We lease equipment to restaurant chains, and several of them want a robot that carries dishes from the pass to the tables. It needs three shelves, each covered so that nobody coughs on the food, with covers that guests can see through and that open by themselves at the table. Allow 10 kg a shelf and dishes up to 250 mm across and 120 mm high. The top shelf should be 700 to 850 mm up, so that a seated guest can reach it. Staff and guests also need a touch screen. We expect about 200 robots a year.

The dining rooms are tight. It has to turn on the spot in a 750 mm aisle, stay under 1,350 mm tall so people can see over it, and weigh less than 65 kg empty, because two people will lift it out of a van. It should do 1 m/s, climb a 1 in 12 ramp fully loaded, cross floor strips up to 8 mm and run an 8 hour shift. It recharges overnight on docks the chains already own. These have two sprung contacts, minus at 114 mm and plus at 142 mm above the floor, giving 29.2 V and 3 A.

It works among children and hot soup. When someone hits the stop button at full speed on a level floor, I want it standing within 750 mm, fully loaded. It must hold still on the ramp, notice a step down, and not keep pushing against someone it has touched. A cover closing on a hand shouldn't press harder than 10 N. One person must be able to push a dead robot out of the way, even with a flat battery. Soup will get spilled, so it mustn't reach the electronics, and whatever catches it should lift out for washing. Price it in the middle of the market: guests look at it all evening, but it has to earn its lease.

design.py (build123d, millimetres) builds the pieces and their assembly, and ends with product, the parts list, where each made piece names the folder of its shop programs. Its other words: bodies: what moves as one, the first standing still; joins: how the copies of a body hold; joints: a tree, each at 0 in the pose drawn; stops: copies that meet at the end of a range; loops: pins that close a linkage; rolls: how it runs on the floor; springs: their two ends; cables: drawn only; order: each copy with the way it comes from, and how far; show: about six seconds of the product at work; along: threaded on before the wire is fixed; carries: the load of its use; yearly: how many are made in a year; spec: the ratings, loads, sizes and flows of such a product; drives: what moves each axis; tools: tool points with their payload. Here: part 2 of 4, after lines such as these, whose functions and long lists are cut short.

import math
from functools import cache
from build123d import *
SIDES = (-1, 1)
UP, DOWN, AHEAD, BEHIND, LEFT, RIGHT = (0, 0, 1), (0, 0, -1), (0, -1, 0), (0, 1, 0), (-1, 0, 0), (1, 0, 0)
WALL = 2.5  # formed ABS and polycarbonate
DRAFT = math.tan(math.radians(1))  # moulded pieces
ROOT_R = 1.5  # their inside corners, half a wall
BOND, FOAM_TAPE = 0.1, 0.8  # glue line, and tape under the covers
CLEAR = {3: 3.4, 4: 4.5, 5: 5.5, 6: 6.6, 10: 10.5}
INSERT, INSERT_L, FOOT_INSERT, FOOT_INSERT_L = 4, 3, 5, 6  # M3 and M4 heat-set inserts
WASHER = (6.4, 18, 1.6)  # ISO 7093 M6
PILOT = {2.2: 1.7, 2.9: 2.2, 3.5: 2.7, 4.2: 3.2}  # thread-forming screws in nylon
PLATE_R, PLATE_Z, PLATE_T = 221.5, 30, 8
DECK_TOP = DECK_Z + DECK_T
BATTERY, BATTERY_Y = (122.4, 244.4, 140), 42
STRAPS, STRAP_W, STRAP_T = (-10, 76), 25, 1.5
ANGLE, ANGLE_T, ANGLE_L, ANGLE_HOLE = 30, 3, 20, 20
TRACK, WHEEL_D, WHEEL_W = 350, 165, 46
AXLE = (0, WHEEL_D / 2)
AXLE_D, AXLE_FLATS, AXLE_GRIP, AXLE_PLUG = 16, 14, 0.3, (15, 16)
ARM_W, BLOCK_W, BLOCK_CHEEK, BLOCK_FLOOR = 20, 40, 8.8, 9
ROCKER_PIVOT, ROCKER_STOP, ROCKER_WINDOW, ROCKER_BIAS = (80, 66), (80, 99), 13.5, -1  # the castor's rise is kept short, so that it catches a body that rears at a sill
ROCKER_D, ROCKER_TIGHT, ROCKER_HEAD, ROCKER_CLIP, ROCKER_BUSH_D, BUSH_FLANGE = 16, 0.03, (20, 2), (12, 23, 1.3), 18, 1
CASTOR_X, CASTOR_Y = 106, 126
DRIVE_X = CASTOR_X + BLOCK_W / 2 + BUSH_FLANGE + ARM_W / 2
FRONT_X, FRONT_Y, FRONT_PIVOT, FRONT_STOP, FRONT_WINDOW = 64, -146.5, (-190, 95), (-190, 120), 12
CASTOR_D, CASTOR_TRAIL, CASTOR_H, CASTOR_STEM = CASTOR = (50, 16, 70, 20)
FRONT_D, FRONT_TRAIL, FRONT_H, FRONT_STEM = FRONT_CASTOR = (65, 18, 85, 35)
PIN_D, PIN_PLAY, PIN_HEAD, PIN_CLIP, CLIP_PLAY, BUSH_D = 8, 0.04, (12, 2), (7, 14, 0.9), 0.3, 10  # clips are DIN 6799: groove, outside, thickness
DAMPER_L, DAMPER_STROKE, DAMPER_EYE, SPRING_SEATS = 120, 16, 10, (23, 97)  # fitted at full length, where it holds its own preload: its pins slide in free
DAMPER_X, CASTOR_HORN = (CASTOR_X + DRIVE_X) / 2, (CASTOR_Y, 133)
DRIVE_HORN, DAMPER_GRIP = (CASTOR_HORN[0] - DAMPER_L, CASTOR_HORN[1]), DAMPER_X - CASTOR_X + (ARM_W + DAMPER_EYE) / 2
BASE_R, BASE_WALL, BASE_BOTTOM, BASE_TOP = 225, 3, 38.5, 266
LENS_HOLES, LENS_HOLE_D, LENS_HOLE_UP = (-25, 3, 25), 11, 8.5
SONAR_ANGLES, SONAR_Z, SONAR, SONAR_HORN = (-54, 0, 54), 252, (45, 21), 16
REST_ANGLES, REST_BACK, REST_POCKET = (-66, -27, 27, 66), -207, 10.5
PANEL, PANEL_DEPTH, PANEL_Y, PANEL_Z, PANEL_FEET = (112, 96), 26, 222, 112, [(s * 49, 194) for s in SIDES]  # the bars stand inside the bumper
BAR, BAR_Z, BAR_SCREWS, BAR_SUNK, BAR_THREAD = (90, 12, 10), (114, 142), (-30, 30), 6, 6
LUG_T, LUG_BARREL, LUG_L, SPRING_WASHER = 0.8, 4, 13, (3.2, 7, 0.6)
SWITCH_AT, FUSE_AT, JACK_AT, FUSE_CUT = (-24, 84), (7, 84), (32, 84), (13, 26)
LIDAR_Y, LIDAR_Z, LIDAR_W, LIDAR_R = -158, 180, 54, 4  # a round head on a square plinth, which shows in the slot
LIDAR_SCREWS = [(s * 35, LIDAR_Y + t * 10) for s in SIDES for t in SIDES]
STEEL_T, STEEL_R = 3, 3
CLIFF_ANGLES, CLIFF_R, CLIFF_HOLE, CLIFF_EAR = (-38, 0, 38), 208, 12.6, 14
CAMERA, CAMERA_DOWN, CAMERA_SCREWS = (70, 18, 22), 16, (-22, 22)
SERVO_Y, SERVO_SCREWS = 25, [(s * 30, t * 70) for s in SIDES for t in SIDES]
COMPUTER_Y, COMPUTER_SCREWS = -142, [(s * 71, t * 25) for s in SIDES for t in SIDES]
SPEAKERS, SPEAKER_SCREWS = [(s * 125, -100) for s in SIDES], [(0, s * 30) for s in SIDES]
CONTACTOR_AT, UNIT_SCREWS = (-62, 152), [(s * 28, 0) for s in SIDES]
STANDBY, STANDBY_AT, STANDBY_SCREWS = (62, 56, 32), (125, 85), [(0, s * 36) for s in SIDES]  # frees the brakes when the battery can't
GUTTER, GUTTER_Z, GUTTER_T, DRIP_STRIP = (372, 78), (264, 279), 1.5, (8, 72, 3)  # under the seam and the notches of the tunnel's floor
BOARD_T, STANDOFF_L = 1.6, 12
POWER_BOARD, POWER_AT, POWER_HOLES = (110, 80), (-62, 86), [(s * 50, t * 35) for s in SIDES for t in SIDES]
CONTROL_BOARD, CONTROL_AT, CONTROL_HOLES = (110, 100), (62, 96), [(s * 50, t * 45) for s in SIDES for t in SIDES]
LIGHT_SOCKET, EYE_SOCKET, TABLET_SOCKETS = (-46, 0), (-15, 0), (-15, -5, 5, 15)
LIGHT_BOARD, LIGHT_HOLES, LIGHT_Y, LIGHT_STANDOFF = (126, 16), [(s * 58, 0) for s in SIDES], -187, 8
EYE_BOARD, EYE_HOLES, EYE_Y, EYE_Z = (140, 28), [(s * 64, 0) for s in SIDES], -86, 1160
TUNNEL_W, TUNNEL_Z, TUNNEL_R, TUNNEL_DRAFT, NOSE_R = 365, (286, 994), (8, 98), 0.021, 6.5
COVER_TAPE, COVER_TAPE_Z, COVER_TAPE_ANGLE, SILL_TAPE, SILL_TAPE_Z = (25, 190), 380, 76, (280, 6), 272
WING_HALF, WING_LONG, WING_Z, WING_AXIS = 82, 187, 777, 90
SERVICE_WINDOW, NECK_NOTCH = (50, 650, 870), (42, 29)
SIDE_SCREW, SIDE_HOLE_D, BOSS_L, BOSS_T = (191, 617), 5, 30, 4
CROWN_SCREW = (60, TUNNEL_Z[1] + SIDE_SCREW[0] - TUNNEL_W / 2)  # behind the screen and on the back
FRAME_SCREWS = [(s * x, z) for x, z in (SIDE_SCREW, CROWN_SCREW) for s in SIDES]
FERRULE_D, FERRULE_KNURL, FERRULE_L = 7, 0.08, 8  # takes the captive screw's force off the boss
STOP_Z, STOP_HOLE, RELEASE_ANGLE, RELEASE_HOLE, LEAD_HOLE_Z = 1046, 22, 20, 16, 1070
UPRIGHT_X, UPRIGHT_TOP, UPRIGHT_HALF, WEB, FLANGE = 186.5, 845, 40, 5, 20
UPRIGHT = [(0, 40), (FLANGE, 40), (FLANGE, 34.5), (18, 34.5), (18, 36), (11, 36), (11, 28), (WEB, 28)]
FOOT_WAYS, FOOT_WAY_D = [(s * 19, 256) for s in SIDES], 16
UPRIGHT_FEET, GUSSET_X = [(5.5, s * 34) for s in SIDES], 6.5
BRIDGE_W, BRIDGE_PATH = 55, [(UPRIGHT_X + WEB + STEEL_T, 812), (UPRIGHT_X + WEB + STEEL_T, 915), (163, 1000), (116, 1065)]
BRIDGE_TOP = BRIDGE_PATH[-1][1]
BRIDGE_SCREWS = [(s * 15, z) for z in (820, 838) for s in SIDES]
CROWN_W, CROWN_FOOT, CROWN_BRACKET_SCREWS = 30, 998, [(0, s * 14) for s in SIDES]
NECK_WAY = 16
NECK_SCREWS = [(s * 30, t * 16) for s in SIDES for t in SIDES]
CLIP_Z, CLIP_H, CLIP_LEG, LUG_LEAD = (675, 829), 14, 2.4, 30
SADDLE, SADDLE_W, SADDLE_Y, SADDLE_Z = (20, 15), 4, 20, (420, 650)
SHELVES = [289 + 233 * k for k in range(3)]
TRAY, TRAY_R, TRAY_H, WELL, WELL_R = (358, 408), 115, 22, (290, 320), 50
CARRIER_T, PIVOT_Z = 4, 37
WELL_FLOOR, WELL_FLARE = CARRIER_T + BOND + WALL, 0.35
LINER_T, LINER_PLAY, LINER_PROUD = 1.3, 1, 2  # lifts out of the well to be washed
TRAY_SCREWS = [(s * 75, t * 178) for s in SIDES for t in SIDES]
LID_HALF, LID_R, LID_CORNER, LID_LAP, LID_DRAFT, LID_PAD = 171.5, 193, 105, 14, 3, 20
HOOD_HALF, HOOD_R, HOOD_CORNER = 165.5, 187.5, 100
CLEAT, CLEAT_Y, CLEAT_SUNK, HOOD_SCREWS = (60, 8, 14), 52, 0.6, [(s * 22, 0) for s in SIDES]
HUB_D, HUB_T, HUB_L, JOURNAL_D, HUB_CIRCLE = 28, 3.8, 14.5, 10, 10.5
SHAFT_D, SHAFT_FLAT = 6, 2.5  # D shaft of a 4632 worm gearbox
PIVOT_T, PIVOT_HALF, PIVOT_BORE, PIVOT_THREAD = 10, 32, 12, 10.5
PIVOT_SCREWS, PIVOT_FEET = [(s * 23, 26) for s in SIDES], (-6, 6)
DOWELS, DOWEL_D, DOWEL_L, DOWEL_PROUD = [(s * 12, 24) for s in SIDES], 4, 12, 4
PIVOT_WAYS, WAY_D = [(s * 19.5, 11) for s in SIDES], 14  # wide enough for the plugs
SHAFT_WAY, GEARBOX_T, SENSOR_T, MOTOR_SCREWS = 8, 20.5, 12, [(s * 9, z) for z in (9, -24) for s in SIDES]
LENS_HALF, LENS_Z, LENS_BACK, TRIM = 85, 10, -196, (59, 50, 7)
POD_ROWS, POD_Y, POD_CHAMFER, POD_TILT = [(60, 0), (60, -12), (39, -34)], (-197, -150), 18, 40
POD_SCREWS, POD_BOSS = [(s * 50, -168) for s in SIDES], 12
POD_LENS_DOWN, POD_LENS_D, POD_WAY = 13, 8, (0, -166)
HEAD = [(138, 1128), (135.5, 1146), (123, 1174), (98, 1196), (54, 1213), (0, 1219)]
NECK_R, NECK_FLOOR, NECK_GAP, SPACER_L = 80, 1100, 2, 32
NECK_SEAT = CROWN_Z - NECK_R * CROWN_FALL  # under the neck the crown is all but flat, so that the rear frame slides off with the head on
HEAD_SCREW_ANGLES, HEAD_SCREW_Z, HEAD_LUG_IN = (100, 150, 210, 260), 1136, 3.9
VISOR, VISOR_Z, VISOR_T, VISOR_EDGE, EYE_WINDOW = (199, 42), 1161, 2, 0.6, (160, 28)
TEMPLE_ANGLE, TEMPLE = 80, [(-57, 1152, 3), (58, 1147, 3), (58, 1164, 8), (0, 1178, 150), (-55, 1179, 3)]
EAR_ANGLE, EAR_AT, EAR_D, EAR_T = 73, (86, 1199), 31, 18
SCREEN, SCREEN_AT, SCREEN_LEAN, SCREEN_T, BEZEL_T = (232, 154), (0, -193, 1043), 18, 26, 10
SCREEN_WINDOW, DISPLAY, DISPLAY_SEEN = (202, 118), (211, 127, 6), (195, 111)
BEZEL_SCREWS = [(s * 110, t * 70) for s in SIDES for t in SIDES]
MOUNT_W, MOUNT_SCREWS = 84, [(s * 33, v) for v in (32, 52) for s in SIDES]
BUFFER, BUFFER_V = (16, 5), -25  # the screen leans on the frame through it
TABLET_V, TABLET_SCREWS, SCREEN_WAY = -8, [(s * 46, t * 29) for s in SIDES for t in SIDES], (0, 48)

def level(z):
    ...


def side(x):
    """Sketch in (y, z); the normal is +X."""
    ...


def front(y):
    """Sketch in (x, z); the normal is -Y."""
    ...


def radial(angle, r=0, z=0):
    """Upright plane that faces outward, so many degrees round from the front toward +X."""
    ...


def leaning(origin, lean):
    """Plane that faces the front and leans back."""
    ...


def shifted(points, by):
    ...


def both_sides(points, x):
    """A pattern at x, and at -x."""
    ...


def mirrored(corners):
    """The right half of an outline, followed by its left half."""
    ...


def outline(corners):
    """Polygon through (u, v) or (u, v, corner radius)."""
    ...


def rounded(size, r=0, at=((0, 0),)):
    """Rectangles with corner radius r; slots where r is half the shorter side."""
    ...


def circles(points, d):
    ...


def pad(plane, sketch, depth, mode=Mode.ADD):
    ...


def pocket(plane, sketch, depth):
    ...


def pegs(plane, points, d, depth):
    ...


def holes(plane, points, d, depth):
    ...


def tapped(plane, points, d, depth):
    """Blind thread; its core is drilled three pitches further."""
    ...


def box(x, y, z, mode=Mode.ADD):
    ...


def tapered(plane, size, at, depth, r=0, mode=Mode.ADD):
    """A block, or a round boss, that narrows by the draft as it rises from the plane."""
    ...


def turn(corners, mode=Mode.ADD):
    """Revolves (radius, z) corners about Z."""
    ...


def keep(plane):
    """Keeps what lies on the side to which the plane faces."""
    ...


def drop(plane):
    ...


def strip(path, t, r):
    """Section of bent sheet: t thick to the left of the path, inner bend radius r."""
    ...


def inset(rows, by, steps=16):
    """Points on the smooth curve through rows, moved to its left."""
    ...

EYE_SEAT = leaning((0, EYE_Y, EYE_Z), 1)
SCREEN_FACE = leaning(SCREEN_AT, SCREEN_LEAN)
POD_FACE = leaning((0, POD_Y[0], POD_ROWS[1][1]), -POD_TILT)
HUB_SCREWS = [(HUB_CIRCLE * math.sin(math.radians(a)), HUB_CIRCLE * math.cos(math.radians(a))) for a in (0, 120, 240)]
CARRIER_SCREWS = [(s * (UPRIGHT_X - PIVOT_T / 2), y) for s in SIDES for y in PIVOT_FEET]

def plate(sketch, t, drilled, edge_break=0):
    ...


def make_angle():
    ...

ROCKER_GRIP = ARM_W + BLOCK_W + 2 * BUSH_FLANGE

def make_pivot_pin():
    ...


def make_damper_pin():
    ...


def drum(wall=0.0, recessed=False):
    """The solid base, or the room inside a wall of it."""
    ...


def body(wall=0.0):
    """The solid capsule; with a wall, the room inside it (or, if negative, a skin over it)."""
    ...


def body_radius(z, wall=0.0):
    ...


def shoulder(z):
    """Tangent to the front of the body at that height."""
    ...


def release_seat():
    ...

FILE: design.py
@cache
def blister(skin=0.0):
    """The room under a wing: it meets the body along the wing's oval edge."""
    rows = []
    for z in range(WING_Z - 200, WING_Z + 201, 40):
        y2 = WING_HALF**2 * (1 - ((z - WING_Z) / WING_LONG) ** 2)
        rows.append((math.sqrt((math.sqrt(body_radius(z, -0.4) ** 2 - y2) - WING_AXIS) ** 2 + y2), z))
    line = inset(rows, -skin)
    with BuildPart() as part:
        with BuildSketch(Plane.XZ.shift_origin((WING_AXIS, 0, 0)).rotated((0, 0, 180))):
            with BuildLine():
                Spline(*line)
                Polyline(line[-1], (0, line[-1].Y), (0, line[0].Y), line[0])
            make_face()
        revolve(axis=Axis((WING_AXIS, 0, 0), (0, 0, 1)))
    return part.part


def wing_outline():
    with BuildSketch() as sketch:
        with Locations((0, WING_Z)):
            Ellipse(WING_HALF, WING_LONG)
    return sketch.sketch


def make_wing():
    with BuildPart() as part:
        add(blister(WALL))
        add(blister(), mode=Mode.SUBTRACT)
        pad(side(150), wing_outline(), 100, Mode.INTERSECT)
    return part.part


CLIP_ENDS = (SERVICE_WINDOW[1] + 1.8, SERVICE_WINDOW[2] - 1.8)  # lugs that locate the wing in the frames' window


def make_wing_clip():
    tip, mouth = UPRIGHT_X + FLANGE, UPRIGHT[2][1]
    catch, back = UPRIGHT_X + UPRIGHT[3][0] + 0.15, mouth - 0.2 - CLIP_LEG
    barb = [(catch, mouth - 0.2), (catch - 0.8, mouth + 0.6), (catch - 1.4, mouth + 0.6), (catch - 4.4, mouth - 0.8)]  # 25 degrees on, 45 off: about 45 N frees the wing
    with BuildPart() as part:
        for z in CLIP_Z:
            for s in SIDES:
                leg = [(tip + 43, mouth - 0.2), *barb, (barb[-1][0], back), (tip + 43, back)]
                pad(level(z - CLIP_H / 2), outline([(x, s * y) for x, y in leg]), CLIP_H)
                box((tip, tip + 43), sorted((s * (mouth + 1), s * (mouth + 6))), (z - CLIP_H / 2, z + CLIP_H / 2))
        for z, s in zip(CLIP_ENDS, SIDES):
            nose = body_radius(z) - 5.5
            pad(front(7), outline([(nose, z - s * 1.5), (nose, z), (nose + 1.5 / math.tan(math.radians(LUG_LEAD)), z + s * 1.5), (250, z + s * 1.5), (250, z - s * 1.5)]), 14)
        add(blister(-2.6), mode=Mode.INTERSECT)
        add(clip_back())
    return part.part


def clip_back():
    """The clip's curved back with its rib, which is bonded into the wing."""
    with BuildPart() as part:
        pad(side(200), rounded((16, CLIP_ENDS[1] - CLIP_ENDS[0] + 5), at=[(0, sum(CLIP_ENDS) / 2)]), 50)
        add(blister(-2.8), mode=Mode.SUBTRACT)
        pad(side(200), rounded((82, CLIP_H), at=[(0, z) for z in CLIP_Z]), 50)
        add(blister(-5), mode=Mode.SUBTRACT)
        pad(side(200), rounded((3, CLIP_Z[1] - CLIP_Z[0] + CLIP_H), at=[(0, sum(CLIP_Z) / 2)]), 50)
        add(blister(-7), mode=Mode.SUBTRACT)
        add(blister(-BOND), mode=Mode.INTERSECT)
    return part.part


def frame_boss_moulding():
    wall = [(TUNNEL_W / 2 + WALL + BOND + depth * TUNNEL_DRAFT - SIDE_SCREW[0], depth - UPRIGHT_HALF) for depth in (UPRIGHT_HALF, UPRIGHT_HALF + BOSS_L)]
    with BuildPart() as part:
        tapered(level(0), (18, 40), (-2, 0), BOSS_T)
        for s in SIDES:
            tapered(level(0), (7, 14.5), (wall[0][0], s * 12), BOSS_L)
            tapered(level(0), (16, 3), (-2, s * 12), BOSS_L - 1)
        pad(front(21), outline([wall[0], (7, 0), (7, BOSS_T), (wall[1][0] + 3, BOSS_L), wall[1]]), 42, Mode.INTERSECT)
        tapered(level(0), FERRULE_D - 0.4, (0, 0), BOSS_T, mode=Mode.SUBTRACT)
    return part.part


def make_frame_boss():
    with BuildPart() as part:
        add(frame_boss_moulding())
        holes(level(0), [(0, 0)], FERRULE_D, BOSS_T)
    return part.part


def make_frame_rest():
    high, step = BASE_TOP + 8 - DECK_TOP, BASE_TOP - 0.5
    with BuildPart() as part:
        turn([(200, DECK_TOP), (BASE_R - BASE_WALL - BOND, DECK_TOP), (BASE_R - BASE_WALL - BOND, step), *[(body_radius(z, WALL + BOND), z) for z in (step, DECK_TOP + high)], (200, DECK_TOP + high)])
        tapered(front(REST_BACK), (16, high), (0, DECK_TOP + high / 2), 16, 2, Mode.INTERSECT)
        tapered(front(REST_BACK), (11, high - 5), (0, DECK_TOP + high / 2), REST_POCKET, ROOT_R + 0.5, Mode.SUBTRACT)
        fillet(edges().filter_by(lambda e: abs(e.center().Y - REST_BACK + REST_POCKET) < 0.01), ROOT_R)
    return part.part


# ---------------------------------------------------------------- uprights and shelves

UPRIGHT_SECTION = UPRIGHT + [(x, -y) for x, y in reversed(UPRIGHT)]
WEB_HOLES = {CLEAR[5]: [p for z in SHELVES for p in shifted(PIVOT_SCREWS, (0, z))], 4: BRIDGE_SCREWS, FOOT_WAY_D: FOOT_WAYS,
             WAY_D: [p for z in SHELVES for p in shifted(PIVOT_WAYS, (0, z))], SHAFT_WAY: [(0, z + PIVOT_Z) for z in SHELVES],
             DOWEL_D + 0.1: [p for z in SHELVES for p in shifted(DOWELS, (0, z))],
             3: [p for z in SHELVES for p in shifted(MOTOR_SCREWS, (0, z + PIVOT_Z))]}
FLANGE_THREADS, FLANGE_THREAD, FOOT_THREAD = [(GUSSET_X, DECK_TOP + ANGLE_HOLE), (SIDE_SCREW[0] - UPRIGHT_X, SIDE_SCREW[1])], 8, 10.5


def make_upright():
    with BuildPart() as part:
        pad(level(DECK_TOP), outline(UPRIGHT_SECTION), UPRIGHT_TOP - DECK_TOP)
        for d, points in WEB_HOLES.items():
            holes(side(0), points, d, WEB)
        for s in SIDES:
            tapped(front(s * UPRIGHT_HALF), FLANGE_THREADS, 4, s * FLANGE_THREAD)
        tapped(level(DECK_TOP), UPRIGHT_FEET, 5, FOOT_THREAD)
    return part.part


def make_head_bridge():
    with BuildPart() as part:
        pad(front(BRIDGE_W / 2), strip(mirrored(BRIDGE_PATH), STEEL_T, STEEL_R), BRIDGE_W)
        holes(side(-250), BRIDGE_SCREWS, CLEAR[4], 500)
        holes(level(BRIDGE_TOP), NECK_SCREWS, CLEAR[6], -STEEL_T)
        holes(level(BRIDGE_TOP), both_sides(CROWN_BRACKET_SCREWS, CROWN_SCREW[0]), 4, -STEEL_T)
    return part.part


CROWN_PATH = mirrored([(STEEL_T - UPRIGHT_HALF, CROWN_FOOT), (STEEL_T - UPRIGHT_HALF, BRIDGE_TOP)])


def make_crown_bracket():
    with BuildPart() as part:
        pad(side(-CROWN_W / 2), strip(CROWN_PATH, STEEL_T, STEEL_R), CROWN_W)
        holes(level(BRIDGE_TOP), CROWN_BRACKET_SCREWS, CLEAR[4], STEEL_T)
        holes(front(UPRIGHT_HALF), [(0, CROWN_SCREW[1])], 4, 2 * UPRIGHT_HALF)
    return part.part


def carrier_outline():
    with BuildSketch() as sketch:
        RectangleRounded(TRAY[0] - 7, TRAY[1] - 7, TRAY_R - 3.5)
        RectangleRounded(2 * UPRIGHT_X - 0.4, 2 * PIVOT_HALF, 2)
        add(circles([POD_WAY], WAY_D), mode=Mode.SUBTRACT)
        add(circles(TRAY_SCREWS, CLEAR[4]), mode=Mode.SUBTRACT)
    return sketch.sketch


CARRIER_HOLES = {CLEAR[4]: CARRIER_SCREWS, 4.2: shifted(LIGHT_HOLES, (0, LIGHT_Y)), 3: POD_SCREWS}


def make_carrier():
    return plate(carrier_outline(), CARRIER_T, CARRIER_HOLES)


def plan(size, r, by, z):
    return level(z) * rounded((size[0] - 2 * by, size[1] - 2 * by), r - by)


def well_plan(by, z):
    return plan(WELL, WELL_R, WELL_FLARE * (TRAY_H - z) + by * math.hypot(1, WELL_FLARE), z)


@cache
def tray_form(wall=0.0):
    """The shelf as a solid, or the room under its skin."""
    top, floor = TRAY_H - wall, WELL_FLOOR - wall
    with BuildPart() as part:
        loft([plan(TRAY, TRAY_R, wall + 0.055 * z, z) for z in (-6 - wall, top)], ruled=True)
        loft([well_plan(-wall, z) for z in (floor, top + 1)], ruled=True, mode=Mode.SUBTRACT)
        fillet(edges().filter_by_position(Axis.Z, top - 0.01, top + 0.01), 4 - wall)
        fillet(edges().filter_by_position(Axis.Z, floor - 0.01, floor + 0.01), 4 + wall)
    return part.part


def liner_form(wall=0.0, beyond=0):
    """The tray's liner as a solid, or the room in it."""
    with BuildPart() as part:
        loft([well_plan(LINER_PLAY + wall, z) for z in (WELL_FLOOR + wall, TRAY_H + LINER_PROUD + beyond)], ruled=True)
        fillet(edges().group_by(Axis.Z)[0], 6 - wall)
    return part.part


def make_tray_liner():
    with BuildPart() as part:
        add(liner_form())
        add(liner_form(LINER_T, 1), mode=Mode.SUBTRACT)
    return part.part


def tray_notches():
    """Clear of the blocks and the hubs, so that a tray is changed in place."""
    return rounded((30, 2 * PIVOT_HALF + 1), 3, [(s * (LID_HALF + 14.5), 0) for s in SIDES])


def lens_notch(by=0.0):
    return rounded((2 * (LENS_HALF - by), 40), 3 - by, [(0, LENS_BACK - 20 - by)])


def cleat_seats():
    """Routed into the rim, whose formed face is not exact, to place the hood's cleats."""
    x = hood_cheek(1).origin.X - CLEAT[1] / 2
    return Sketch([Pos(s * x, CLEAT_Y) * Rot(0, 0, s * LID_DRAFT) * rounded((CLEAT[1] + 1, CLEAT[0] + 6), 3).face() for s in SIDES])


def make_tray():
    with BuildPart() as part:
        add(tray_form())
        add(tray_form(WALL), mode=Mode.SUBTRACT)
        keep(level(0))
        pocket(level(0), tray_notches(), TRAY_H)
        pocket(level(LENS_Z), lens_notch(), TRAY_H)
        pocket(level(TRAY_H), cleat_seats(), -CLEAT_SUNK)
    return part.part


def trim_outline(by=0.0):
    top, bottom, high = TRIM
    return outline(mirrored([(bottom + by / 2, TRAY_H - high - by), (top + by, TRAY_H + 0.5)]))


def make_shelf_lens():
    with BuildPart() as part:
        pad(level(LENS_Z + BOND), lens_notch(0.3), TRAY_H - LENS_Z - BOND)
        pad(level(0), rounded((TRAY[0] - 0.4, TRAY[1] - 0.4), TRAY_R), TRAY_H, Mode.INTERSECT)
        pocket(front(LENS_BACK), trim_outline(BOND), 20)
    return part.part


def make_shelf_trim():
    with BuildPart() as part:
        pad(front(LENS_BACK - 0.3), trim_outline(), TRAY[1] / 2 + LENS_BACK + 0.2)
        fillet(edges().filter_by(Axis.X).group_by(Axis.Z)[-1].sort_by(Axis.Y)[0], 2)
    return part.part


def pivot_block_outline():
    """Open underneath, so that a lead is laid in with its plug on."""
    with BuildSketch() as sketch:
        add(outline(mirrored([(PIVOT_HALF, CARRIER_T, 1), (PIVOT_HALF, 33, 6), (9, PIVOT_Z + 13, 12)])))
        add(rounded((WAY_D, 2 * WAY_D), WAY_D, shifted(PIVOT_WAYS, (0, -WAY_D / 2))), mode=Mode.SUBTRACT)
    return sketch.sketch


def make_pivot_block():
    with BuildPart() as part:
        pad(side(0), pivot_block_outline(), -PIVOT_T)
        for points, d in (([(0, PIVOT_Z)], PIVOT_BORE), (PIVOT_SCREWS, 5)):
            holes(side(0), points, d, -PIVOT_T)
        holes(side(0), DOWELS, DOWEL_D, -PIVOT_T)
        tapped(level(CARRIER_T), [(-PIVOT_T / 2, y) for y in PIVOT_FEET], 4, PIVOT_THREAD)
    return part.part


def d_section(play=0.0):
    with BuildSketch() as sketch:
        Circle(SHAFT_D / 2 - play)
        add(rounded((10, 4), at=[(0, SHAFT_FLAT + 2 - play)]), mode=Mode.SUBTRACT)
    return sketch.sketch


HUB_PROFILE = [(0, 0), (HUB_D / 2, 0), (HUB_D / 2, HUB_T), (JOURNAL_D / 2 - 0.02, HUB_T), (JOURNAL_D / 2 - 0.02, HUB_L - 0.5), (JOURNAL_D / 2 - 0.52, HUB_L), (0, HUB_L)]


def make_lid_hub():
    with BuildPart() as part:
        turn(HUB_PROFILE)
        pocket(level(0), d_section(), HUB_L)
        turn([(0, HUB_L), (SHAFT_D / 2 + 0.5, HUB_L), (0, HUB_L - SHAFT_D / 2 - 0.5)], Mode.SUBTRACT)
        holes(level(0), HUB_SCREWS, 3, HUB_T)
    return part.part


@cache
def dome(half, r, corner, flat=0.0):
    """A quarter drum about X with drafted cheeks, which runs on past both rims."""
    k, a = math.tan(math.radians(LID_DRAFT)), math.radians(LID_DRAFT)
    rim = Vector(-r * math.cos(a), r * math.sin(a))
    with BuildPart() as part:
        with BuildSketch(Plane.YZ):
            with BuildLine():
                RadiusArc(rim, (0, r), r)
                Polyline((0, r), (30, r), (30, -30), (rim.X - (rim.Y + 30) * k, -30), rim)
            make_face()
        extrude(amount=200, both=True)
        for s in SIDES:
            drop(Plane((s * half, 0, 0), z_dir=(s, -k, k)))
        fillet(edges().filter_by(lambda e: abs(e.center().X) > 100 and Vector((e @ 0.5).Y, (e @ 0.5).Z).length > r - 0.5), corner)
        if flat:
            box((-flat, flat), (-250, 50), (-50, 250), Mode.INTERSECT)
    return part.part


def lid_form(wall=0.0):
    return dome(LID_HALF + LID_PAD * math.tan(math.radians(LID_DRAFT)) - wall, LID_R - wall, LID_CORNER - wall, LID_HALF - wall)


def hood_form(wall=0.0):
    return dome(HOOD_HALF - wall, HOOD_R - wall, HOOD_CORNER - wall)


def make_lid():
    with BuildPart() as part:
        add(lid_form())
        add(lid_form(WALL), mode=Mode.SUBTRACT)
        keep(front(LID_LAP))
        keep(level(-LID_LAP))
        pocket(side(-200), rounded((LID_LAP + 1, LID_LAP + 1), at=[((LID_LAP + 1) / 2, -(LID_LAP + 1) / 2)]).cut(circles([(0, 0)], 2 * LID_LAP - 0.02)), 400)
        holes(side(-200), HUB_SCREWS, CLEAR[3], 400)
    return part.part


def hub_notch():
    """Lets a key reach the hub's screws, so that a lid is changed in place."""
    return rounded((2 * HUB_D, 2 * HUB_D), HUB_D / 2, [(HUB_D / 2, -HUB_D / 2)])


def hood_cheek(s):
    """The inside of a cheek, facing out, between its two screws."""
    k, z = math.tan(math.radians(LID_DRAFT)), TRAY_H - CLEAT_SUNK + CLEAT[2] / 2 - PIVOT_Z
    return Plane((s * (HOOD_HALF - WALL - k * (CLEAT_Y + z)), -CLEAT_Y, z), x_dir=(k, s, 0), z_dir=(s, -k, k))


def make_hood():
    with BuildPart() as part:
        add(hood_form())
        add(hood_form(WALL), mode=Mode.SUBTRACT)
        keep(front(LID_LAP))
        keep(level(TRAY_H - PIVOT_Z))
        pocket(side(-200), hub_notch(), 400)
        for s in SIDES:
            holes(hood_cheek(s).offset(-1), HOOD_SCREWS, CLEAR[3], WALL + 2)
    return part.part


CLEAT_FACE = leaning((0, 0, CLEAT[2] / 2), LID_DRAFT)


def make_hood_cleat():
    length, depth, high = CLEAT
    with BuildPart() as part:
        pad(level(0), rounded((length, depth + 2), 1, [(0, depth / 2 - 1)]), high)
        drop(CLEAT_FACE)
        fillet(edges().filter_by(Axis.X).group_by(Axis.Z)[-1].sort_by(Axis.Y)[0], 1)
        holes(CLEAT_FACE, HOOD_SCREWS, INSERT, -INSERT_L - 2)
    return part.part


POD_CAMERA = (68, 15, 18)
POD_LENSES = [(x, -POD_LENS_DOWN) for x in LENS_HOLES]


def pod_form(wall=0.0):
    """Chamfered in front, with its lower face turned to the floor."""
    (top, _), (_, step), (bottom, low) = POD_ROWS
    with BuildPart() as part:
        pad(front(POD_Y[1] - wall), outline(mirrored([(top - wall, 0), (top - wall, step + 0.4 * wall, 4), (bottom - 0.4 * wall, low + wall, 6 - wall)])), POD_Y[1] - POD_Y[0] - 2 * wall)
        drop(POD_FACE.offset(-wall))
        for s in SIDES:
            drop(Plane((s * (top - POD_CHAMFER), POD_Y[0], 0), z_dir=(s, -1, 0)).offset(-wall))
    return part.part


def make_camera_pod():
    with BuildPart() as part:
        add(pod_form())
        add(pod_form(WALL), mode=Mode.SUBTRACT)
        pad(level(0), rounded((16, 9), 4, [(x + math.copysign(1.5, x), y) for x, y in POD_SCREWS]), -POD_BOSS)
        holes(level(0), POD_SCREWS, CLEAR[3], -POD_BOSS)
        holes(level(-POD_BOSS), POD_SCREWS, 6.2, POD_ROWS[-1][1])
        holes(POD_FACE, POD_LENSES, POD_LENS_D, -WALL)
    return part.part


# ---------------------------------------------------------------- head and screen

@cache
def skull(wall=0.0):
    """The head as a solid; with a wall, the room inside it."""
    line = inset(HEAD, wall)
    line[-1] = Vector(0, line[-1].Y)
    foot = line[0] + Vector(0.04, -1) * (8 + wall)
    with BuildPart() as part:
        with BuildSketch(Plane.YZ):
            with BuildLine():
                Spline(*line)
                Polyline(line[-1], (0, foot.Y), foot, line[0])
            make_face()
        revolve(axis=Axis.Z)
    return part.part


def eye_window():
    return rounded(EYE_WINDOW, 20, [(0, EYE_Z)])


HEAD_SCREWS = [radial(a, HEAD[0][0] - 0.35, HEAD_SCREW_Z) for a in HEAD_SCREW_ANGLES]


def make_head_shell():
    with BuildPart() as part:
        add(skull())
        add(skull(WALL), mode=Mode.SUBTRACT)
        keep(level(HEAD[0][1]))
        pocket(front(0), eye_window(), 150)
        for plane in HEAD_SCREWS:
            holes(plane.offset(1), [(0, 0)], 3.2, -5)
    return part.part


def overlay(plane, sketch, t):
    with BuildPart() as part:
        pad(plane.offset(40), sketch, 110)
        add(skull(-BOND - t), mode=Mode.INTERSECT)
        add(skull(-BOND), mode=Mode.SUBTRACT)
    return part.part


def make_visor():
    with BuildPart() as part:
        add(overlay(front(0), rounded(VISOR, 17, [(0, VISOR_Z)]), VISOR_T))
        back = faces().filter_by(GeomType.REVOLUTION).sort_by(Axis.Y)[-1]
        fillet(back.edges(), VISOR_EDGE)  # leaves no feather edge where the head curves away
    return part.part


def make_right_temple():
    return overlay(radial(TEMPLE_ANGLE), outline(TEMPLE), VISOR_T)


def make_left_temple():
    with BuildPart() as part:
        add(make_right_temple())
        mirror(about=Plane.YZ, mode=Mode.REPLACE)
    return part.part


def make_ear():
    with BuildPart() as part:
        pegs(side(-EAR_T / 2), [(-EAR_AT[0], EAR_AT[1])], EAR_D, EAR_T)
        fillet(edges().filter_by(GeomType.CIRCLE), 8)
        add(skull(-BOND), mode=Mode.SUBTRACT)
    return part.part


def head_base_moulding():
    rim, top = HEAD[0]
    seam, floor = top - 0.3, NECK_FLOOR + 3
    skirt = [(r, NECK_SEAT + NECK_GAP) for r in (NECK_R - 2.9, NECK_R - 0.4)]
    with BuildPart() as part:
        turn([(0, NECK_FLOOR), (NECK_R - 3.1, NECK_FLOOR, ROOT_R), *skirt, (NECK_R, 1109, 3), (124, 1112, 24), (rim - 0.2, top - 5, 4), (rim, seam), (rim - 2.9, seam), (rim - 3.2, top + 2), (rim - 4.3, top + 2),
              (rim - 4.6, top - 5, 3), (123, 1115, 21), (NECK_R - 2.8, 1112, 5), (NECK_R - 3.1, floor, ROOT_R), (0, floor)])
        tapered(level(NECK_FLOOR - 12), (MOUNT_W + 1.5, 40), (0, 10 - NECK_R), 12, mode=Mode.SUBTRACT)
        holes(level(NECK_FLOOR), NECK_SCREWS, CLEAR[6], 3)
        holes(level(NECK_FLOOR), [(0, 0)], NECK_WAY, 3)
        for x, _ in EYE_HOLES:
            tapered(level(1113), (18, 4.4), (x, EYE_Y + 2.2 - (EYE_Z - 1113) * DRAFT), EYE_Z + 5 - 1113)
        for angle in HEAD_SCREW_ANGLES:
            lug = [(rim - 7.4, 1119.5), (rim - 4, top - 6.5), (rim - 3.6, top), (rim - 4.6, top + 13), (rim - 7, top + 13)]
            pad(radial(angle - 90).offset(-4.5), outline(lug), 9)
    return part.part


def make_head_base():
    with BuildPart() as part:
        add(head_base_moulding())
        holes(EYE_SEAT, EYE_HOLES, INSERT, -5)
        for plane in HEAD_SCREWS:
            holes(plane, [(0, 0)], INSERT, -10)
    return part.part


MOUNT_TOP = (NECK_FLOOR - SCREEN_FACE.from_local_coords((0, 0, -SCREEN_T)).Z) / SCREEN_FACE.y_dir.Z
MOUNT_PATH = [(26, NECK_FLOOR), *[tuple(SCREEN_FACE.from_local_coords((0, v, -SCREEN_T)))[1:] for v in (MOUNT_TOP, 24)]]
MOUNT_WAY, MOUNT_NECK_WAY = (40, 18), NECK_WAY + 1


def make_screen_bracket():
    back = SCREEN_FACE.offset(-SCREEN_T)
    with BuildPart() as part:
        pad(side(-MOUNT_W / 2), strip(MOUNT_PATH, STEEL_T, STEEL_R), MOUNT_W)
        holes(level(NECK_FLOOR), NECK_SCREWS, CLEAR[6], -STEEL_T)
        holes(level(NECK_FLOOR), [(0, 0)], MOUNT_NECK_WAY, -STEEL_T)
        holes(back, MOUNT_SCREWS, 3.8, -STEEL_T)
        pocket(back, rounded(MOUNT_WAY, 5, [SCREEN_WAY]), -STEEL_T)
    return part.part


def make_bezel():
    with BuildPart() as part:
        pad(level(0), rounded(SCREEN, 9), -BEZEL_T)
        fillet(edges().group_by(Axis.Z)[-1], 2.5)
        pocket(level(-WALL), rounded((DISPLAY[0] + 0.6, DISPLAY[1] + 0.6)), -BEZEL_T)
        pocket(level(-WALL), rounded((206, 8), 2, [(0, s * 70) for s in SIDES]), -BEZEL_T)
        pocket(level(-WALL), rounded((5.4, 126), 2, [(s * 110.5, 0) for s in SIDES]), -BEZEL_T)
        pocket(level(0), rounded(SCREEN_WINDOW, 2), -WALL)
        holes(level(-BEZEL_T), BEZEL_SCREWS, PILOT[2.9], 8.4)
    return part.part


def gasket_outline():
    with BuildSketch() as sketch:
        RectangleRounded(*DISPLAY[:2], 1)
        RectangleRounded(*DISPLAY_SEEN, 1, mode=Mode.SUBTRACT)
    return sketch.sketch


GASKET_T, GASKET_GAP = 1.5, 1
TABLET_W = -SCREEN_T + WALL + 4


def make_display_gasket():
    return plate(gasket_outline(), GASKET_T, {})


def make_screen_back():
    floor = level(-SCREEN_T + WALL)
    with BuildPart() as part:
        pad(level(-BEZEL_T), rounded(SCREEN, 9), BEZEL_T - SCREEN_T)
        fillet(edges().group_by(Axis.Z)[0], 4)
        pocket(floor, rounded((SCREEN[0] - 2 * WALL, SCREEN[1] - 2 * WALL), 6.5), SCREEN_T)
        pegs(floor, BEZEL_SCREWS, 10, SCREEN_T - WALL - BEZEL_T)
        holes(level(-BEZEL_T), BEZEL_SCREWS, 3.2, -3)
        holes(level(-BEZEL_T - 2), BEZEL_SCREWS, 6.2, -SCREEN_T)
        pegs(floor, [(s * 98, t * 56) for s in SIDES for t in SIDES], 8, SCREEN_T - 2 * WALL - GASKET_GAP - DISPLAY[2])
        pad(floor, rounded((72, 104), 6, [(0, BUFFER_V + 8)]), 2)  # over the buffer
        pegs(floor, MOUNT_SCREWS, 9, 9)
        holes(level(-SCREEN_T), MOUNT_SCREWS, PILOT[3.5], 12)
        pegs(floor, shifted(TABLET_SCREWS, (0, TABLET_V)), 7, 4)
        holes(level(TABLET_W), shifted(TABLET_SCREWS, (0, TABLET_V)), PILOT[2.2], -5.5)
        pocket(floor, rounded(MOUNT_WAY, 5, [SCREEN_WAY]), -WALL)
    return part.part


# ---------------------------------------------------------------- circuit boards

def make_power_board():
    return plate(rounded(POWER_BOARD, 3), BOARD_T, {3.2: POWER_HOLES})


def make_control_board():
    return plate(rounded(CONTROL_BOARD, 3), BOARD_T, {3.2: CONTROL_HOLES})


def make_light_board():
    return plate(rounded(LIGHT_BOARD, 3), BOARD_T, {3.2: LIGHT_HOLES})


def make_eye_board():
    return plate(rounded(EYE_BOARD, 3), BOARD_T, {3.2: EYE_HOLES})


# ---------------------------------------------------------------- bought parts

# Bought units are drawn by their outside and mounting sizes, with only a hint of their insides
HEADS = {"ISO4762": {3: (5.5, 3), 4: (7, 4), 5: (8.5, 5), 6: (10, 6)}, "ISO7380": {3: (5.7, 1.65), 4: (7.6, 2.2), 5: (9.5, 2.75), 6: (10.5, 3.3)},
         "TAPPING": {2.2: (4.2, 1.8), 2.9: (5.5, 2.4), 3.5: (6.6, 2.9), 4.2: (8, 3.5)}}
# Machine screws and the castors' stems carry a nylon locking patch (liquid locker would craze the lids); threads are drawn plain
SCREWS = {"Cap screw": ("ISO4762", 6, 20), "Block screw": ("ISO4762", 5, 16), "Post screw": ("ISO7380", 6, 20), "Pillar screw": ("ISO7380", 6, 20),
          "Guide screw": ("ISO4762", 6, 8), "Draw screw": ("ISO4762", 5, 25), "Cliff screw": ("ISO4762", 4, 10), "Gutter screw": ("ISO7380", 4, 12),
          "Deck screw": ("ISO7380", 6, 20), "Angle screw": ("ISO4762", 4, 10), "Bracket screw": ("ISO4762", 4, 10), "Lidar screw": ("ISO4762", 3, 6),
          "Camera screw": ("ISO4762", 3, 8), "Bar screw": ("ISO4762", 3, 8), "Terminal screw": ("ISO4762", 3, 6), "Panel screw": ("TAPPING", 4.2, 22), "Foot screw": ("ISO7380", 4, 16),
          "Upright screw": ("ISO4762", 5, 14), "Standby screw": ("ISO4762", 4, 8), "Cup screw": ("ISO4762", 4, 8), "Gusset screw": ("ISO4762", 4, 8),
          "Flange screw": ("ISO4762", 4, 10), "Liner screw": ("ISO7380", 4, 8), "Servo screw": ("ISO4762", 4, 8), "Unit screw": ("ISO4762", 4, 8),
          "Board screw": ("ISO7380", 3, 8), "Light screw": ("ISO7380", 3, 6), "Pod screw": ("ISO4762", 3, 16), "Hub screw": ("ISO7380", 3, 6),
          "Carrier screw": ("ISO7380", 4, 12), "Shelf screw": ("ISO4762", 5, 14), "Motor screw": ("ISO4762", 3, 25), "Bridge screw": ("ISO4762", 4, 8),
          "Sensor screw": ("ISO4762", 3, 16), "Hood screw": ("ISO7380", 3, 6), "Crown screw": ("ISO4762", 4, 8),
          "Neck screw": ("ISO7380", 6, 16), "Head screw": ("ISO7380", 3, 8), "Eye screw": ("ISO7380", 3, 6),
          "Mount screw": ("TAPPING", 3.5, 13), "Bezel screw": ("TAPPING", 2.9, 9.5), "Tablet screw": ("TAPPING", 2.2, 6.5), "Tray screw": ("ISO7380", 4, 10)}


@cache
def make_screw(standard, d, length):
    across, high = HEADS[standard][d]
    tip = (0.3, 0.8 * d) if standard == "TAPPING" else (d / 2 - 0.12 * d, 0.12 * d)
    crown = {"ISO4762": (0.9, 0.45), "ISO7380": (0.25, 0.2), "TAPPING": (0.55, 0.32)}[standard]
    with BuildPart() as part:
        turn([(0, -length), (tip[0], -length), (d / 2, tip[1] - length), (d / 2, 0), (across / 2, 0), (across / 2, crown[0] * high), (crown[1] * across, high), (0, high)])
        with BuildSketch(level(high)):
            RegularPolygon(0.3 * d, 6, major_radius=False)
        extrude(amount=-high / 2, mode=Mode.SUBTRACT)
    return part.part


def screws(name, plane, points=((0, 0),)):
    """Copies whose heads bear on the plane and whose shanks point against its normal."""
    return [Location(plane) * Pos(*p) * make_screw(*SCREWS[name]) for p in points]

def under(z, points):
    """The plane and points for screws that go in from below."""
    return Plane((0, 0, z), x_dir=(1, 0, 0), z_dir=(0, 0, -1)), [(x, -y) for x, y in points]


RUBBER_GRIP = 0.3  # rubber sleeves are so much larger than their holes


def sleeve(bore, *steps):
    """A ring along Z of (diameter, from, to) steps."""
    with BuildPart() as part:
        turn([(bore / 2, steps[0][1]), *[(d / 2, z) for d, a, b in steps for z in (a, b)], (bore / 2, steps[-1][2])])
    return part.part


def make_nut(d, flats, high):
    with BuildPart() as part:
        with BuildSketch():
            RegularPolygon(flats / 2, 6, major_radius=False)
            Circle(d / 2, mode=Mode.SUBTRACT)
        extrude(amount=high)
    return part.part


def make_dowel():
    r = DOWEL_D / 2
    with BuildPart() as part:
        turn([(0, 0), (r - 0.4, 0), (r, 0.4), (r, DOWEL_L - 0.4), (r - 0.4, DOWEL_L), (0, DOWEL_L)])
    return part.part


def make_washer(bore, outside, t):
    return sleeve(bore, (outside, 0, t))


def make_clip(groove, outside, t):
    with BuildPart() as part:
        add(make_washer(groove, outside, t))
        pocket(level(0), rounded((outside, 0.83 * groove), at=[(outside / 2, 0)]), t)
    return part.part


def make_ring_lug():
    with BuildPart() as part:
        add(make_washer(*SPRING_WASHER[:2], LUG_T))
        box((2, LUG_L - 6), (-1.5, 1.5), (0, LUG_T))
        pegs(side(LUG_L), [(0, LUG_BARREL / 2 + 0.1)], LUG_BARREL, -7)
        holes(side(LUG_L), [(0, LUG_BARREL / 2 + 0.1)], 2.5, -6)
    return part.part


HUB_FACE = DRIVE_X + ARM_W / 2 - TRACK / 2
AXLE_END = HUB_FACE - ARM_W - 2


def make_hub_stator():
    with BuildPart() as part:
        for d, a, b in ((AXLE_PLUG[0], AXLE_END - AXLE_PLUG[1], AXLE_END), (AXLE_D, AXLE_END, HUB_FACE), (20, HUB_FACE, -22.5), (17, -22.5, 20), (22, -12, 9), (76, -4, 1), (80, -13, 10)):
            pegs(side(a), [(0, 0)], d, b - a)
        for face, depth in ((-13, 9), (10, -9)):
            pocket(side(face), circles([(0, 0)], 70).cut(circles([(0, 0)], 22)), depth)
        with BuildSketch(side(-13)):
            with PolarLocations(46, 27):
                Rectangle(14, 7)
        extrude(amount=23)
        pocket(front(10), rounded((ARM_W + 2, 4), at=[(HUB_FACE - ARM_W / 2 - 1, s * (AXLE_FLATS / 2 + 2)) for s in SIDES]), 20)
        holes(side(AXLE_END - AXLE_PLUG[1]), [(0, 0)], 10, 6)
        pegs(side(-12), [(0, 0)], 68, 21)  # the brake
    return part.part


def make_hub_rotor():
    with BuildPart() as part:
        revolve(outline([(-22, 17.5), (-12.5, 17.5), (-12.5, 22), (-17, 24), (-17, 54), (14, 54), (14, 24), (10, 22), (10, 17.5), (20.5, 17.5), (20.5, 0), (23, 0), (23, 24), (19, 30),
                         (19, 56), (22, 58), (22, 64), (-22, 64), (-22, 58), (-20, 56), (-20, 30), (-22, 26)]), Axis.X)
    return part.part


def make_hub_bearing():
    return sleeve(17.1, (35, 0, 9.5))


def make_tyre():
    with BuildPart() as part:
        revolve(outline([(-WHEEL_W / 2, 64), (WHEEL_W / 2, 64), (WHEEL_W / 2, WHEEL_D / 2, 9), (-WHEEL_W / 2, WHEEL_D / 2, 9)]), Axis.X)
        revolve(rounded((2.5, 4), at=[(s * 7, WHEEL_D / 2) for s in SIDES]), Axis.X, mode=Mode.SUBTRACT)
    return part.part


def castor_axle(d, trail, high, _):
    return (trail, d / 2 - high)


@cache
def make_castor_stem(castor):
    with BuildPart() as part:
        turn([(0, castor[3]), (5, castor[3]), (5, -3), (10, -3), (17, -4), (17, -7), (6, -7), (6, -11.2), (13, -11.2), (13, -14), (0, -14)])
        with BuildSketch():
            RegularPolygon(17 / 2, 6, major_radius=False)
        extrude(amount=-3)
    return part.part


@cache
def make_castor_fork(castor):
    y, z = axle = castor_axle(*castor)
    with BuildPart() as part:
        pegs(level(-7.1), [(0, 0)], 38, -4)
        for s in SIDES:
            pad(side(s * 13.5), outline([(-11, -9), (11, -9), (y + 10, z - 8, 8), (y - 8, z - 8, 6)]), s * 2)
        pegs(side(-15.5), [axle], 8, 31)
        pegs(side(-13.5), [axle], 13, 3.4)
        pegs(side(13.5), [axle], 13, -3.4)
        holes(level(-7), [(0, 0)], 12.1, -5)
    return part.part


@cache
def make_castor_wheel(castor):
    with BuildPart() as part:
        revolve(outline([(-10, 4.04), (10, 4.04), (10, castor[0] / 2, 4), (-10, castor[0] / 2, 4)]), Axis.X)
    return part.part


def make_damper_tube():
    with BuildPart() as part:
        turn([(0, 5), (4.5, 5), (4.5, 14), (9, 17), (9, SPRING_SEATS[0] - 3), (14, SPRING_SEATS[0] - 3), (14, SPRING_SEATS[0]), (9, SPRING_SEATS[0]), (9, 70), (3.03, 70), (3.03, 63), (7, 63), (7, 57 - DAMPER_STROKE), (0, 57 - DAMPER_STROKE)])
        pegs(side(-DAMPER_EYE / 2), [(0, 0)], 16, DAMPER_EYE)
        holes(side(-DAMPER_EYE / 2), [(0, 0)], PIN_D + 0.03, DAMPER_EYE)
    return part.part


def make_damper_rod():
    with BuildPart() as part:
        turn([(0, 57), (6.96, 57), (6.96, 63), (3, 63), (3, SPRING_SEATS[1]), (14, SPRING_SEATS[1]), (14, SPRING_SEATS[1] + 3), (4.5, SPRING_SEATS[1] + 6), (4.5, DAMPER_L - 5), (0, DAMPER_L - 5)])
        pegs(side(-DAMPER_EYE / 2), [(0, DAMPER_L)], 16, DAMPER_EYE)
        holes(side(-DAMPER_EYE / 2), [(0, DAMPER_L)], PIN_D + 0.03, DAMPER_EYE)
    return part.part


def make_gear_motor():
    """4632 worm gearbox with its motor and encoder below it; its face is x = 0."""
    with BuildPart() as part:
        pad(side(0), rounded((32, 46), 3, [(0, -8)]), GEARBOX_T)
        pegs(level(-31), [(12.7, 0)], 24.4, -31)
        pegs(level(-62), [(12.7, 0)], 22, -7)
        box((9, 16), (-7, 7), (-73, -69))
        holes(side(0), MOTOR_SCREWS, 3.2, GEARBOX_T)
        holes(side(0), [(0, 0)], SHAFT_D + 0.05, 17)
        holes(side(6), [(0, 0)], 19, 7)
    return part.part


def make_gear_motor_shaft():
    with BuildPart() as part:
        pegs(side(-3), [(0, 0)], SHAFT_D, 19)
        pegs(side(6.1), [(0, 0)], 18, 6.8)
        pad(side(-3), d_section(0.02), -15)
    return part.part


def make_lid_sensor():
    """Hall angle sensor; its face is x = 0, and it shares the motor's upper screws."""
    with BuildPart() as part:
        pad(side(0), rounded((26, 26), 3), SENSOR_T)
        box((3, 9), (-5, 5), (-17, -13))
        holes(side(0), MOTOR_SCREWS[:2], 3.2, SENSOR_T)
        holes(side(0), [(0, 0)], SHAFT_D + 0.05, 9)
        holes(side(3), [(0, 0)], 11, 4)
    return part.part


def make_lid_sensor_shaft():
    with BuildPart() as part:
        pegs(side(-3), [(0, 0)], SHAFT_D, 11)
        pegs(side(3.1), [(0, 0)], 10, 3.8)
        pad(side(-3), d_section(0.02), -15)
    return part.part


def make_frame_screw():
    """Captive: its waist slides in the ferrule's threaded lip."""
    with BuildPart() as part:
        add(make_screw("ISO4762", 4, FERRULE_L + 6))
        turn([(1.5, 0), (2.1, 0), (2.1, -FERRULE_L), (1.5, -FERRULE_L)], Mode.SUBTRACT)
    return part.part


def make_ferrule():
    with BuildPart() as part:
        add(sleeve(4, (FERRULE_D + FERRULE_KNURL, 0, BOSS_T), (9.5, BOSS_T, BOSS_T + 1), (FERRULE_D, BOSS_T + 1, FERRULE_L)))
        holes(level(0), [(0, 0)], 4.3, FERRULE_L - 1.8)
    return part.part


def unit(size, r=2, ears=None, screws_at=(), d=4, plugs=()):
    """A boxed unit on z = 0 with a 3 mm mounting flange and its sockets, given as (x, y, z) spans."""
    with BuildPart() as part:
        pad(level(0), rounded(size[:2], r), size[2])
        if ears:
            pad(level(0), rounded(ears, 3), 3)
            holes(level(0), screws_at, CLEAR[d], 3)
        for spans in plugs:
            box(*spans)
    return part.part


def make_battery():
    return unit(BATTERY, 5, plugs=[((-20, 20), (BATTERY[1] / 2 - 18, BATTERY[1] / 2 - 4), (BATTERY[2], BATTERY[2] + 8))])


def make_standby_pack():
    return unit(STANDBY, 3, (24, 84), STANDBY_SCREWS, plugs=[((STANDBY[0] / 2, STANDBY[0] / 2 + 4), (-6, 6), (10, 22))])


def make_strap():
    with BuildPart() as part:
        w, h = BATTERY[0], BATTERY[2] + PLATE_T
        pad(front(STRAP_W / 2), rounded((w + 2 * STRAP_T, h + 2 * STRAP_T), STRAP_T, [(0, h / 2)]), STRAP_W)
        pocket(front(STRAP_W / 2), rounded((w, h), 0, [(0, h / 2)]), STRAP_W)
    return part.part


def make_computer():
    with BuildPart() as part:
        add(unit((128, 90, 33), 4, (154, 64), COMPUTER_SCREWS, plugs=[((x - 6, x + 6), (45, 47), (8, 26)) for x in (-52, -36, -20, 20, 36, 52)] + [((-66, 66), (18, 26), (11, 19))]))
        pocket(level(33), rounded((4, 76), 0, [(8 * k, 0) for k in range(-7, 8)]), -7)
    return part.part


def make_servo_drive():
    return unit((97, 128, 31), 2, (80, 152), SERVO_SCREWS, plugs=[((s * 52 - 4, s * 52 + 4), (-15, 25), (8, 20)) for s in SIDES] + [((-20, 20), (64, 70), (10, 24))])


def make_contactor():
    return unit((40, 34, 28), 3, (68, 16), UNIT_SCREWS, plugs=[((x - 4, x + 4), (-21, -17), (12, 22)) for x in (-13, 0, 13)])


def make_fuse_holder():
    """Snaps into the service panel; the fuse is pulled from outside."""
    w, h = FUSE_CUT
    with BuildPart() as part:
        add(unit((w + 3, h + 3, 2), 1.5, plugs=[((-w / 2, w / 2), (-h / 2, h / 2), (-20, 0)), ((-4, 4), (-11, 11), (2, 5))] + [((-3, 3), (y - 0.5, y + 0.5), (-28, -20)) for y in (-7, 7)]))
        for s in SIDES:
            pad(front(4), outline([(s * w / 2, -3.2), (s * (w / 2 + 0.8), -3.2), (s * w / 2, -9)]), 8)
    return part.part


def make_cliff_sensor():
    with BuildPart() as part:
        turn([(0, 1 - PLATE_T), (6, 1 - PLATE_T), (6, 0), (8, 0), (8, 14), (0, 14)])
        pad(level(0), rounded((CLIFF_EAR + 10, 10), 5, [(CLIFF_EAR / 2, 0)]), 3)
        holes(level(0), [(CLIFF_EAR, 0)], CLEAR[4], 3)
    return part.part


def make_speaker():
    with BuildPart() as part:
        turn([(22, 0), (25, 0), (25, 4), (15, 11), (15, 20), (0, 20), (0, 8), (8, 8)])
        pad(level(0), rounded((12, 14), 2, SPEAKER_SCREWS), 3)
        holes(level(0), SPEAKER_SCREWS, CLEAR[4], 3)
    return part.part


def make_lidar():
    with BuildPart() as part:
        add(unit((LIDAR_W, LIDAR_W, 29), LIDAR_R, (80, 32), shifted(LIDAR_SCREWS, (0, -LIDAR_Y)), 3, [((-7, 7), (24, 34), (2, 9))]))
        turn([(0, 0), (LIDAR_W / 2 - 1, 0), (LIDAR_W / 2 - 1, 51, 3), (0, 51)])
    return part.part


def make_depth_camera():
    with BuildPart() as part:
        add(unit(CAMERA, 5, plugs=[((CAMERA[0] / 2, CAMERA[0] / 2 + 3), (-4, 4), (2, 8))]))
        pegs(level(CAMERA[2]), [(x, 0) for x in LENS_HOLES], 10, 1.5)
        holes(level(0), [(x, 0) for x in CAMERA_SCREWS], 3, 7)
    return part.part


def make_pod_camera():
    with BuildPart() as part:
        add(unit(POD_CAMERA, 3, plugs=[((-6, 6), (-3, 3), (-4, 0))]))
        pegs(level(POD_CAMERA[2]), [(x, 0) for x in LENS_HOLES], POD_LENS_D - 1, 1.5)
    return part.part


def make_sonar():
    with BuildPart() as part:
        pad(radial(0, 210), rounded((SONAR[0] + 5, SONAR[1] + 3), 20, [(0, SONAR_Z)]), 20)
        add(drum(BASE_WALL + BOND), mode=Mode.INTERSECT)
        pad(radial(0, 210), rounded((SONAR[0] - 0.6, SONAR[1] - 0.6), 20, [(0, SONAR_Z)]), 20)
        add(drum(), mode=Mode.INTERSECT)
        pad(radial(0, 210), rounded((12, 7), 0, [(0, SONAR_Z)]), -4)
        horns = [(s * (SONAR[0] - SONAR[1]) / 2, SONAR_Z) for s in SIDES]
        pocket(radial(0, BASE_R - 2.5), circles(horns, SONAR_HORN).cut(circles(horns, SONAR_HORN - 3)), 3)
    return part.part


def arc_strip(r, z, angle):
    """A strip bent round Z, evenly to both sides of the front."""
    with BuildPart() as part:
        revolve(radial(-angle - 90) * rounded((r[1] - r[0], z[1] - z[0]), at=[(sum(r) / 2, sum(z) / 2)]), Axis.Z, 2 * angle)
    return part.part


def foam_tape(size, z):
    with BuildPart() as part:
        pad(front(-150), rounded(size, at=[(0, z)]), 100)
        add(body(-FOAM_TAPE), mode=Mode.INTERSECT)
        add(body(), mode=Mode.SUBTRACT)
    return part.part


def make_saddle():
    """Stands on z = 0; the leads run through it along Y."""
    with BuildPart() as part:
        pad(front(SADDLE_W / 2), rounded(SADDLE[::-1], 2, [(0, SADDLE[0] / 2)]), SADDLE_W)
        pocket(front(SADDLE_W / 2), rounded((SADDLE[1] - 2, SADDLE[0] - 2), 1, [(0, SADDLE[0] / 2)]), SADDLE_W)
        pad(level(0), rounded((SADDLE[1], SADDLE[1]), 2), 1.5)
    return part.part


def make_stud(foot, top):
    """A bonding standoff between two heights."""
    with BuildPart() as part:
        turn([(2, foot), (4, foot), (4, top - 1.4), (8, top - 1.4), (8, top), (0, top), (0, foot + 10), (2, foot + 10)])
    return part.part


def make_buffer():
    with BuildPart() as part:
        turn([(0, 0), (BUFFER[0] / 2, 0), (0.42 * BUFFER[0], -BUFFER[1]), (0, -BUFFER[1])])
    return part.part


def make_main_switch():
    with BuildPart() as part:
        add(unit((31, 25, 2), 1.5, plugs=[((-14, 14), (-11, 11), (-20, 0)), ((-11, 11), (-9, 9), (2, 5))] + [((x - 0.5, x + 0.5), (-3, 3), (-28, -20)) for x in (-7, 7)]))
        for s in SIDES:
            pad(front(4), outline([(s * 14, -3.2), (s * 14.8, -3.2), (s * 14, -9)]), 8)
    return part.part


def make_jack():
    with BuildPart() as part:
        turn([(0, -13), (3.25, -13), (3.25, -8), (4, -8), (4, 0), (5, 0), (5, 2), (2.9, 2), (2.9, -7), (1, -7), (1, 1), (0, 1)])
    return part.part


def make_stop_button():
    with BuildPart() as part:
        turn([(0, -36), (10, -36), (10, -14), (STOP_HOLE / 2, -14), (STOP_HOLE / 2, 0), (15, 0), (15, 6), (10, 6), (10, 14), (20, 14), (20, 24, 6), (0, 26)])
    return part.part


def make_release_button():
    with BuildPart() as part:
        turn([(0, -26), (7, -26), (7, -14), (RELEASE_HOLE / 2, -14), (RELEASE_HOLE / 2, 0), (9.5, 0), (9.5, 2), (6, 2), (6, 4, 1), (0, 4)])
    return part.part


def make_display():
    return unit(DISPLAY, 1)


def make_display_computer():
    with BuildPart() as part:
        add(plate(rounded((100, 66), 3), BOARD_T, {2.7: TABLET_SCREWS}))
        box((-22, 22), (-20, 14), (BOARD_T, 6))
        for x in TABLET_SOCKETS:
            box((x - 4.5, x + 4.5), (24, 33), (BOARD_T, 7))
    return part.part


# ---------------------------------------------------------------- assembly

def onto(plane, at=(0, 0)):
    return Location(plane) * Pos(*at)


def across(x, at, way=1):
    """On an axis along X through (y, z); the piece's Z points to +X, or to -X."""
    return Location(Plane((x, *at), x_dir=(0, way, 0), z_dir=(way, 0, 0)))


def facing(s):
    """Turns a right-hand piece into the left-hand one."""
    return Rot(0, 0, 90 - 90 * s)


def pin_at(s, x, at, grip, way):
    """A pin on side s, whose tail points outward, or inward."""
    return across(s * (x - way * grip / 2), at, s * way)


def clip_at(s, x, at, grip, way, comes_from=UP):
    return Location(Plane((s * (x + way * (grip / 2 + CLIP_PLAY + 0.025)), *at), x_dir=-Vector(comes_from), z_dir=(s * way, 0, 0)))


SHAFT_PLACE = (DRIVE_X + (ARM_W - ROCKER_GRIP) / 2, ROCKER_PIVOT, ROCKER_GRIP, -1)
BLOCK_PINS = [(x, at, BLOCK_W, 1) for x, at in ((CASTOR_X, ROCKER_STOP), (FRONT_X, FRONT_PIVOT), (FRONT_X, FRONT_STOP))]
DAMPER_PINS = [(x + way * (DAMPER_GRIP - ARM_W) / 2, horn, DAMPER_GRIP, way) for x, horn, way in ((DRIVE_X, DRIVE_HORN, -1), (CASTOR_X, CASTOR_HORN, 1))]
BAR_SEAT = front(PANEL_Y - BAR_SUNK)

if __name__ == "__main__":
    drive_arms, rear_arms, front_arms = ([Pos(s * x, 0, 0) for s in SIDES] for x in (DRIVE_X, CASTOR_X, FRONT_X))
    wheels = [Pos(s * TRACK / 2, *AXLE) * facing(s) for s in SIDES]
    castors, front_castors = [a * Pos(0, CASTOR_Y, CASTOR_H) for a in rear_arms], [a * Pos(0, FRONT_Y, FRONT_H) for a in front_arms]
    dampers = [Pos(s * DAMPER_X, *DRIVE_HORN) * Rot(-90, 0, 0) for s in SIDES]
    terminals = [onto(BAR_SEAT, (0, z)) * Rot(0, 0, a) for z, a in zip(BAR_Z, (0, 180))]
    shelves = [Pos(0, 0, z) for z in SHELVES]
    pivots = [z * Pos(0, 0, PIVOT_Z) for z in shelves]
    halves = [Rot(0, 0, 0), Rot(0, 0, 180)]
    screen = Location(SCREEN_FACE)
    panel_face = Plane((0, PANEL_Y, 0), x_dir=(-1, 0, 0), z_dir=(0, 1, 0))
    stop, release = halves[1] * Location(shoulder(STOP_Z)), halves[1] * Location(release_seat())
    cheeks = [p * halves[1] * Location(hood_cheek(s)) for p in pivots for s in SIDES]
    bosses = [h * onto(front(-UPRIGHT_HALF), at) * Rot(0, 0, a) for h in halves for at, a in zip(FRAME_SCREWS, (180, 0, 90, 90))]
    arm_bush, lid_bush = sleeve(PIN_D + 0.02, (BUSH_D, -9, 0), (15, 0, BUSH_FLANGE)), sleeve(JOURNAL_D + 0.03, (PIVOT_BORE, -9, 0), (18, 0, 1))
    rocker_bush = sleeve(ROCKER_D + 0.03, (ROCKER_BUSH_D, -8, 0), (24, 0, BUSH_FLANGE))
    pivot_pin, damper_pin, clip, shaft_clip, angle = make_pivot_pin(), make_damper_pin(), make_clip(*PIN_CLIP), make_clip(*ROCKER_CLIP), make_angle()
    tray_stud, gutter_stud = make_stud(CARRIER_T, TRAY_H - WALL - BOND), make_stud(DECK_TOP, GUTTER_Z[0] - BOND)
    cover_tape, sill_tape = foam_tape(COVER_TAPE, COVER_TAPE_Z), foam_tape(SILL_TAPE, SILL_TAPE_Z)
    washer, insert = make_washer(*WASHER), sleeve(3, (INSERT, -INSERT_L, 0))
    cable_bush, lead_sleeve = sleeve(12.7, (FOOT_WAY_D + RUBBER_GRIP, -8, 0), (18.3, 0, 1.6)), sleeve(9, (WAY_D + RUBBER_GRIP, -WEB, 0), (16.5, 0, 1))
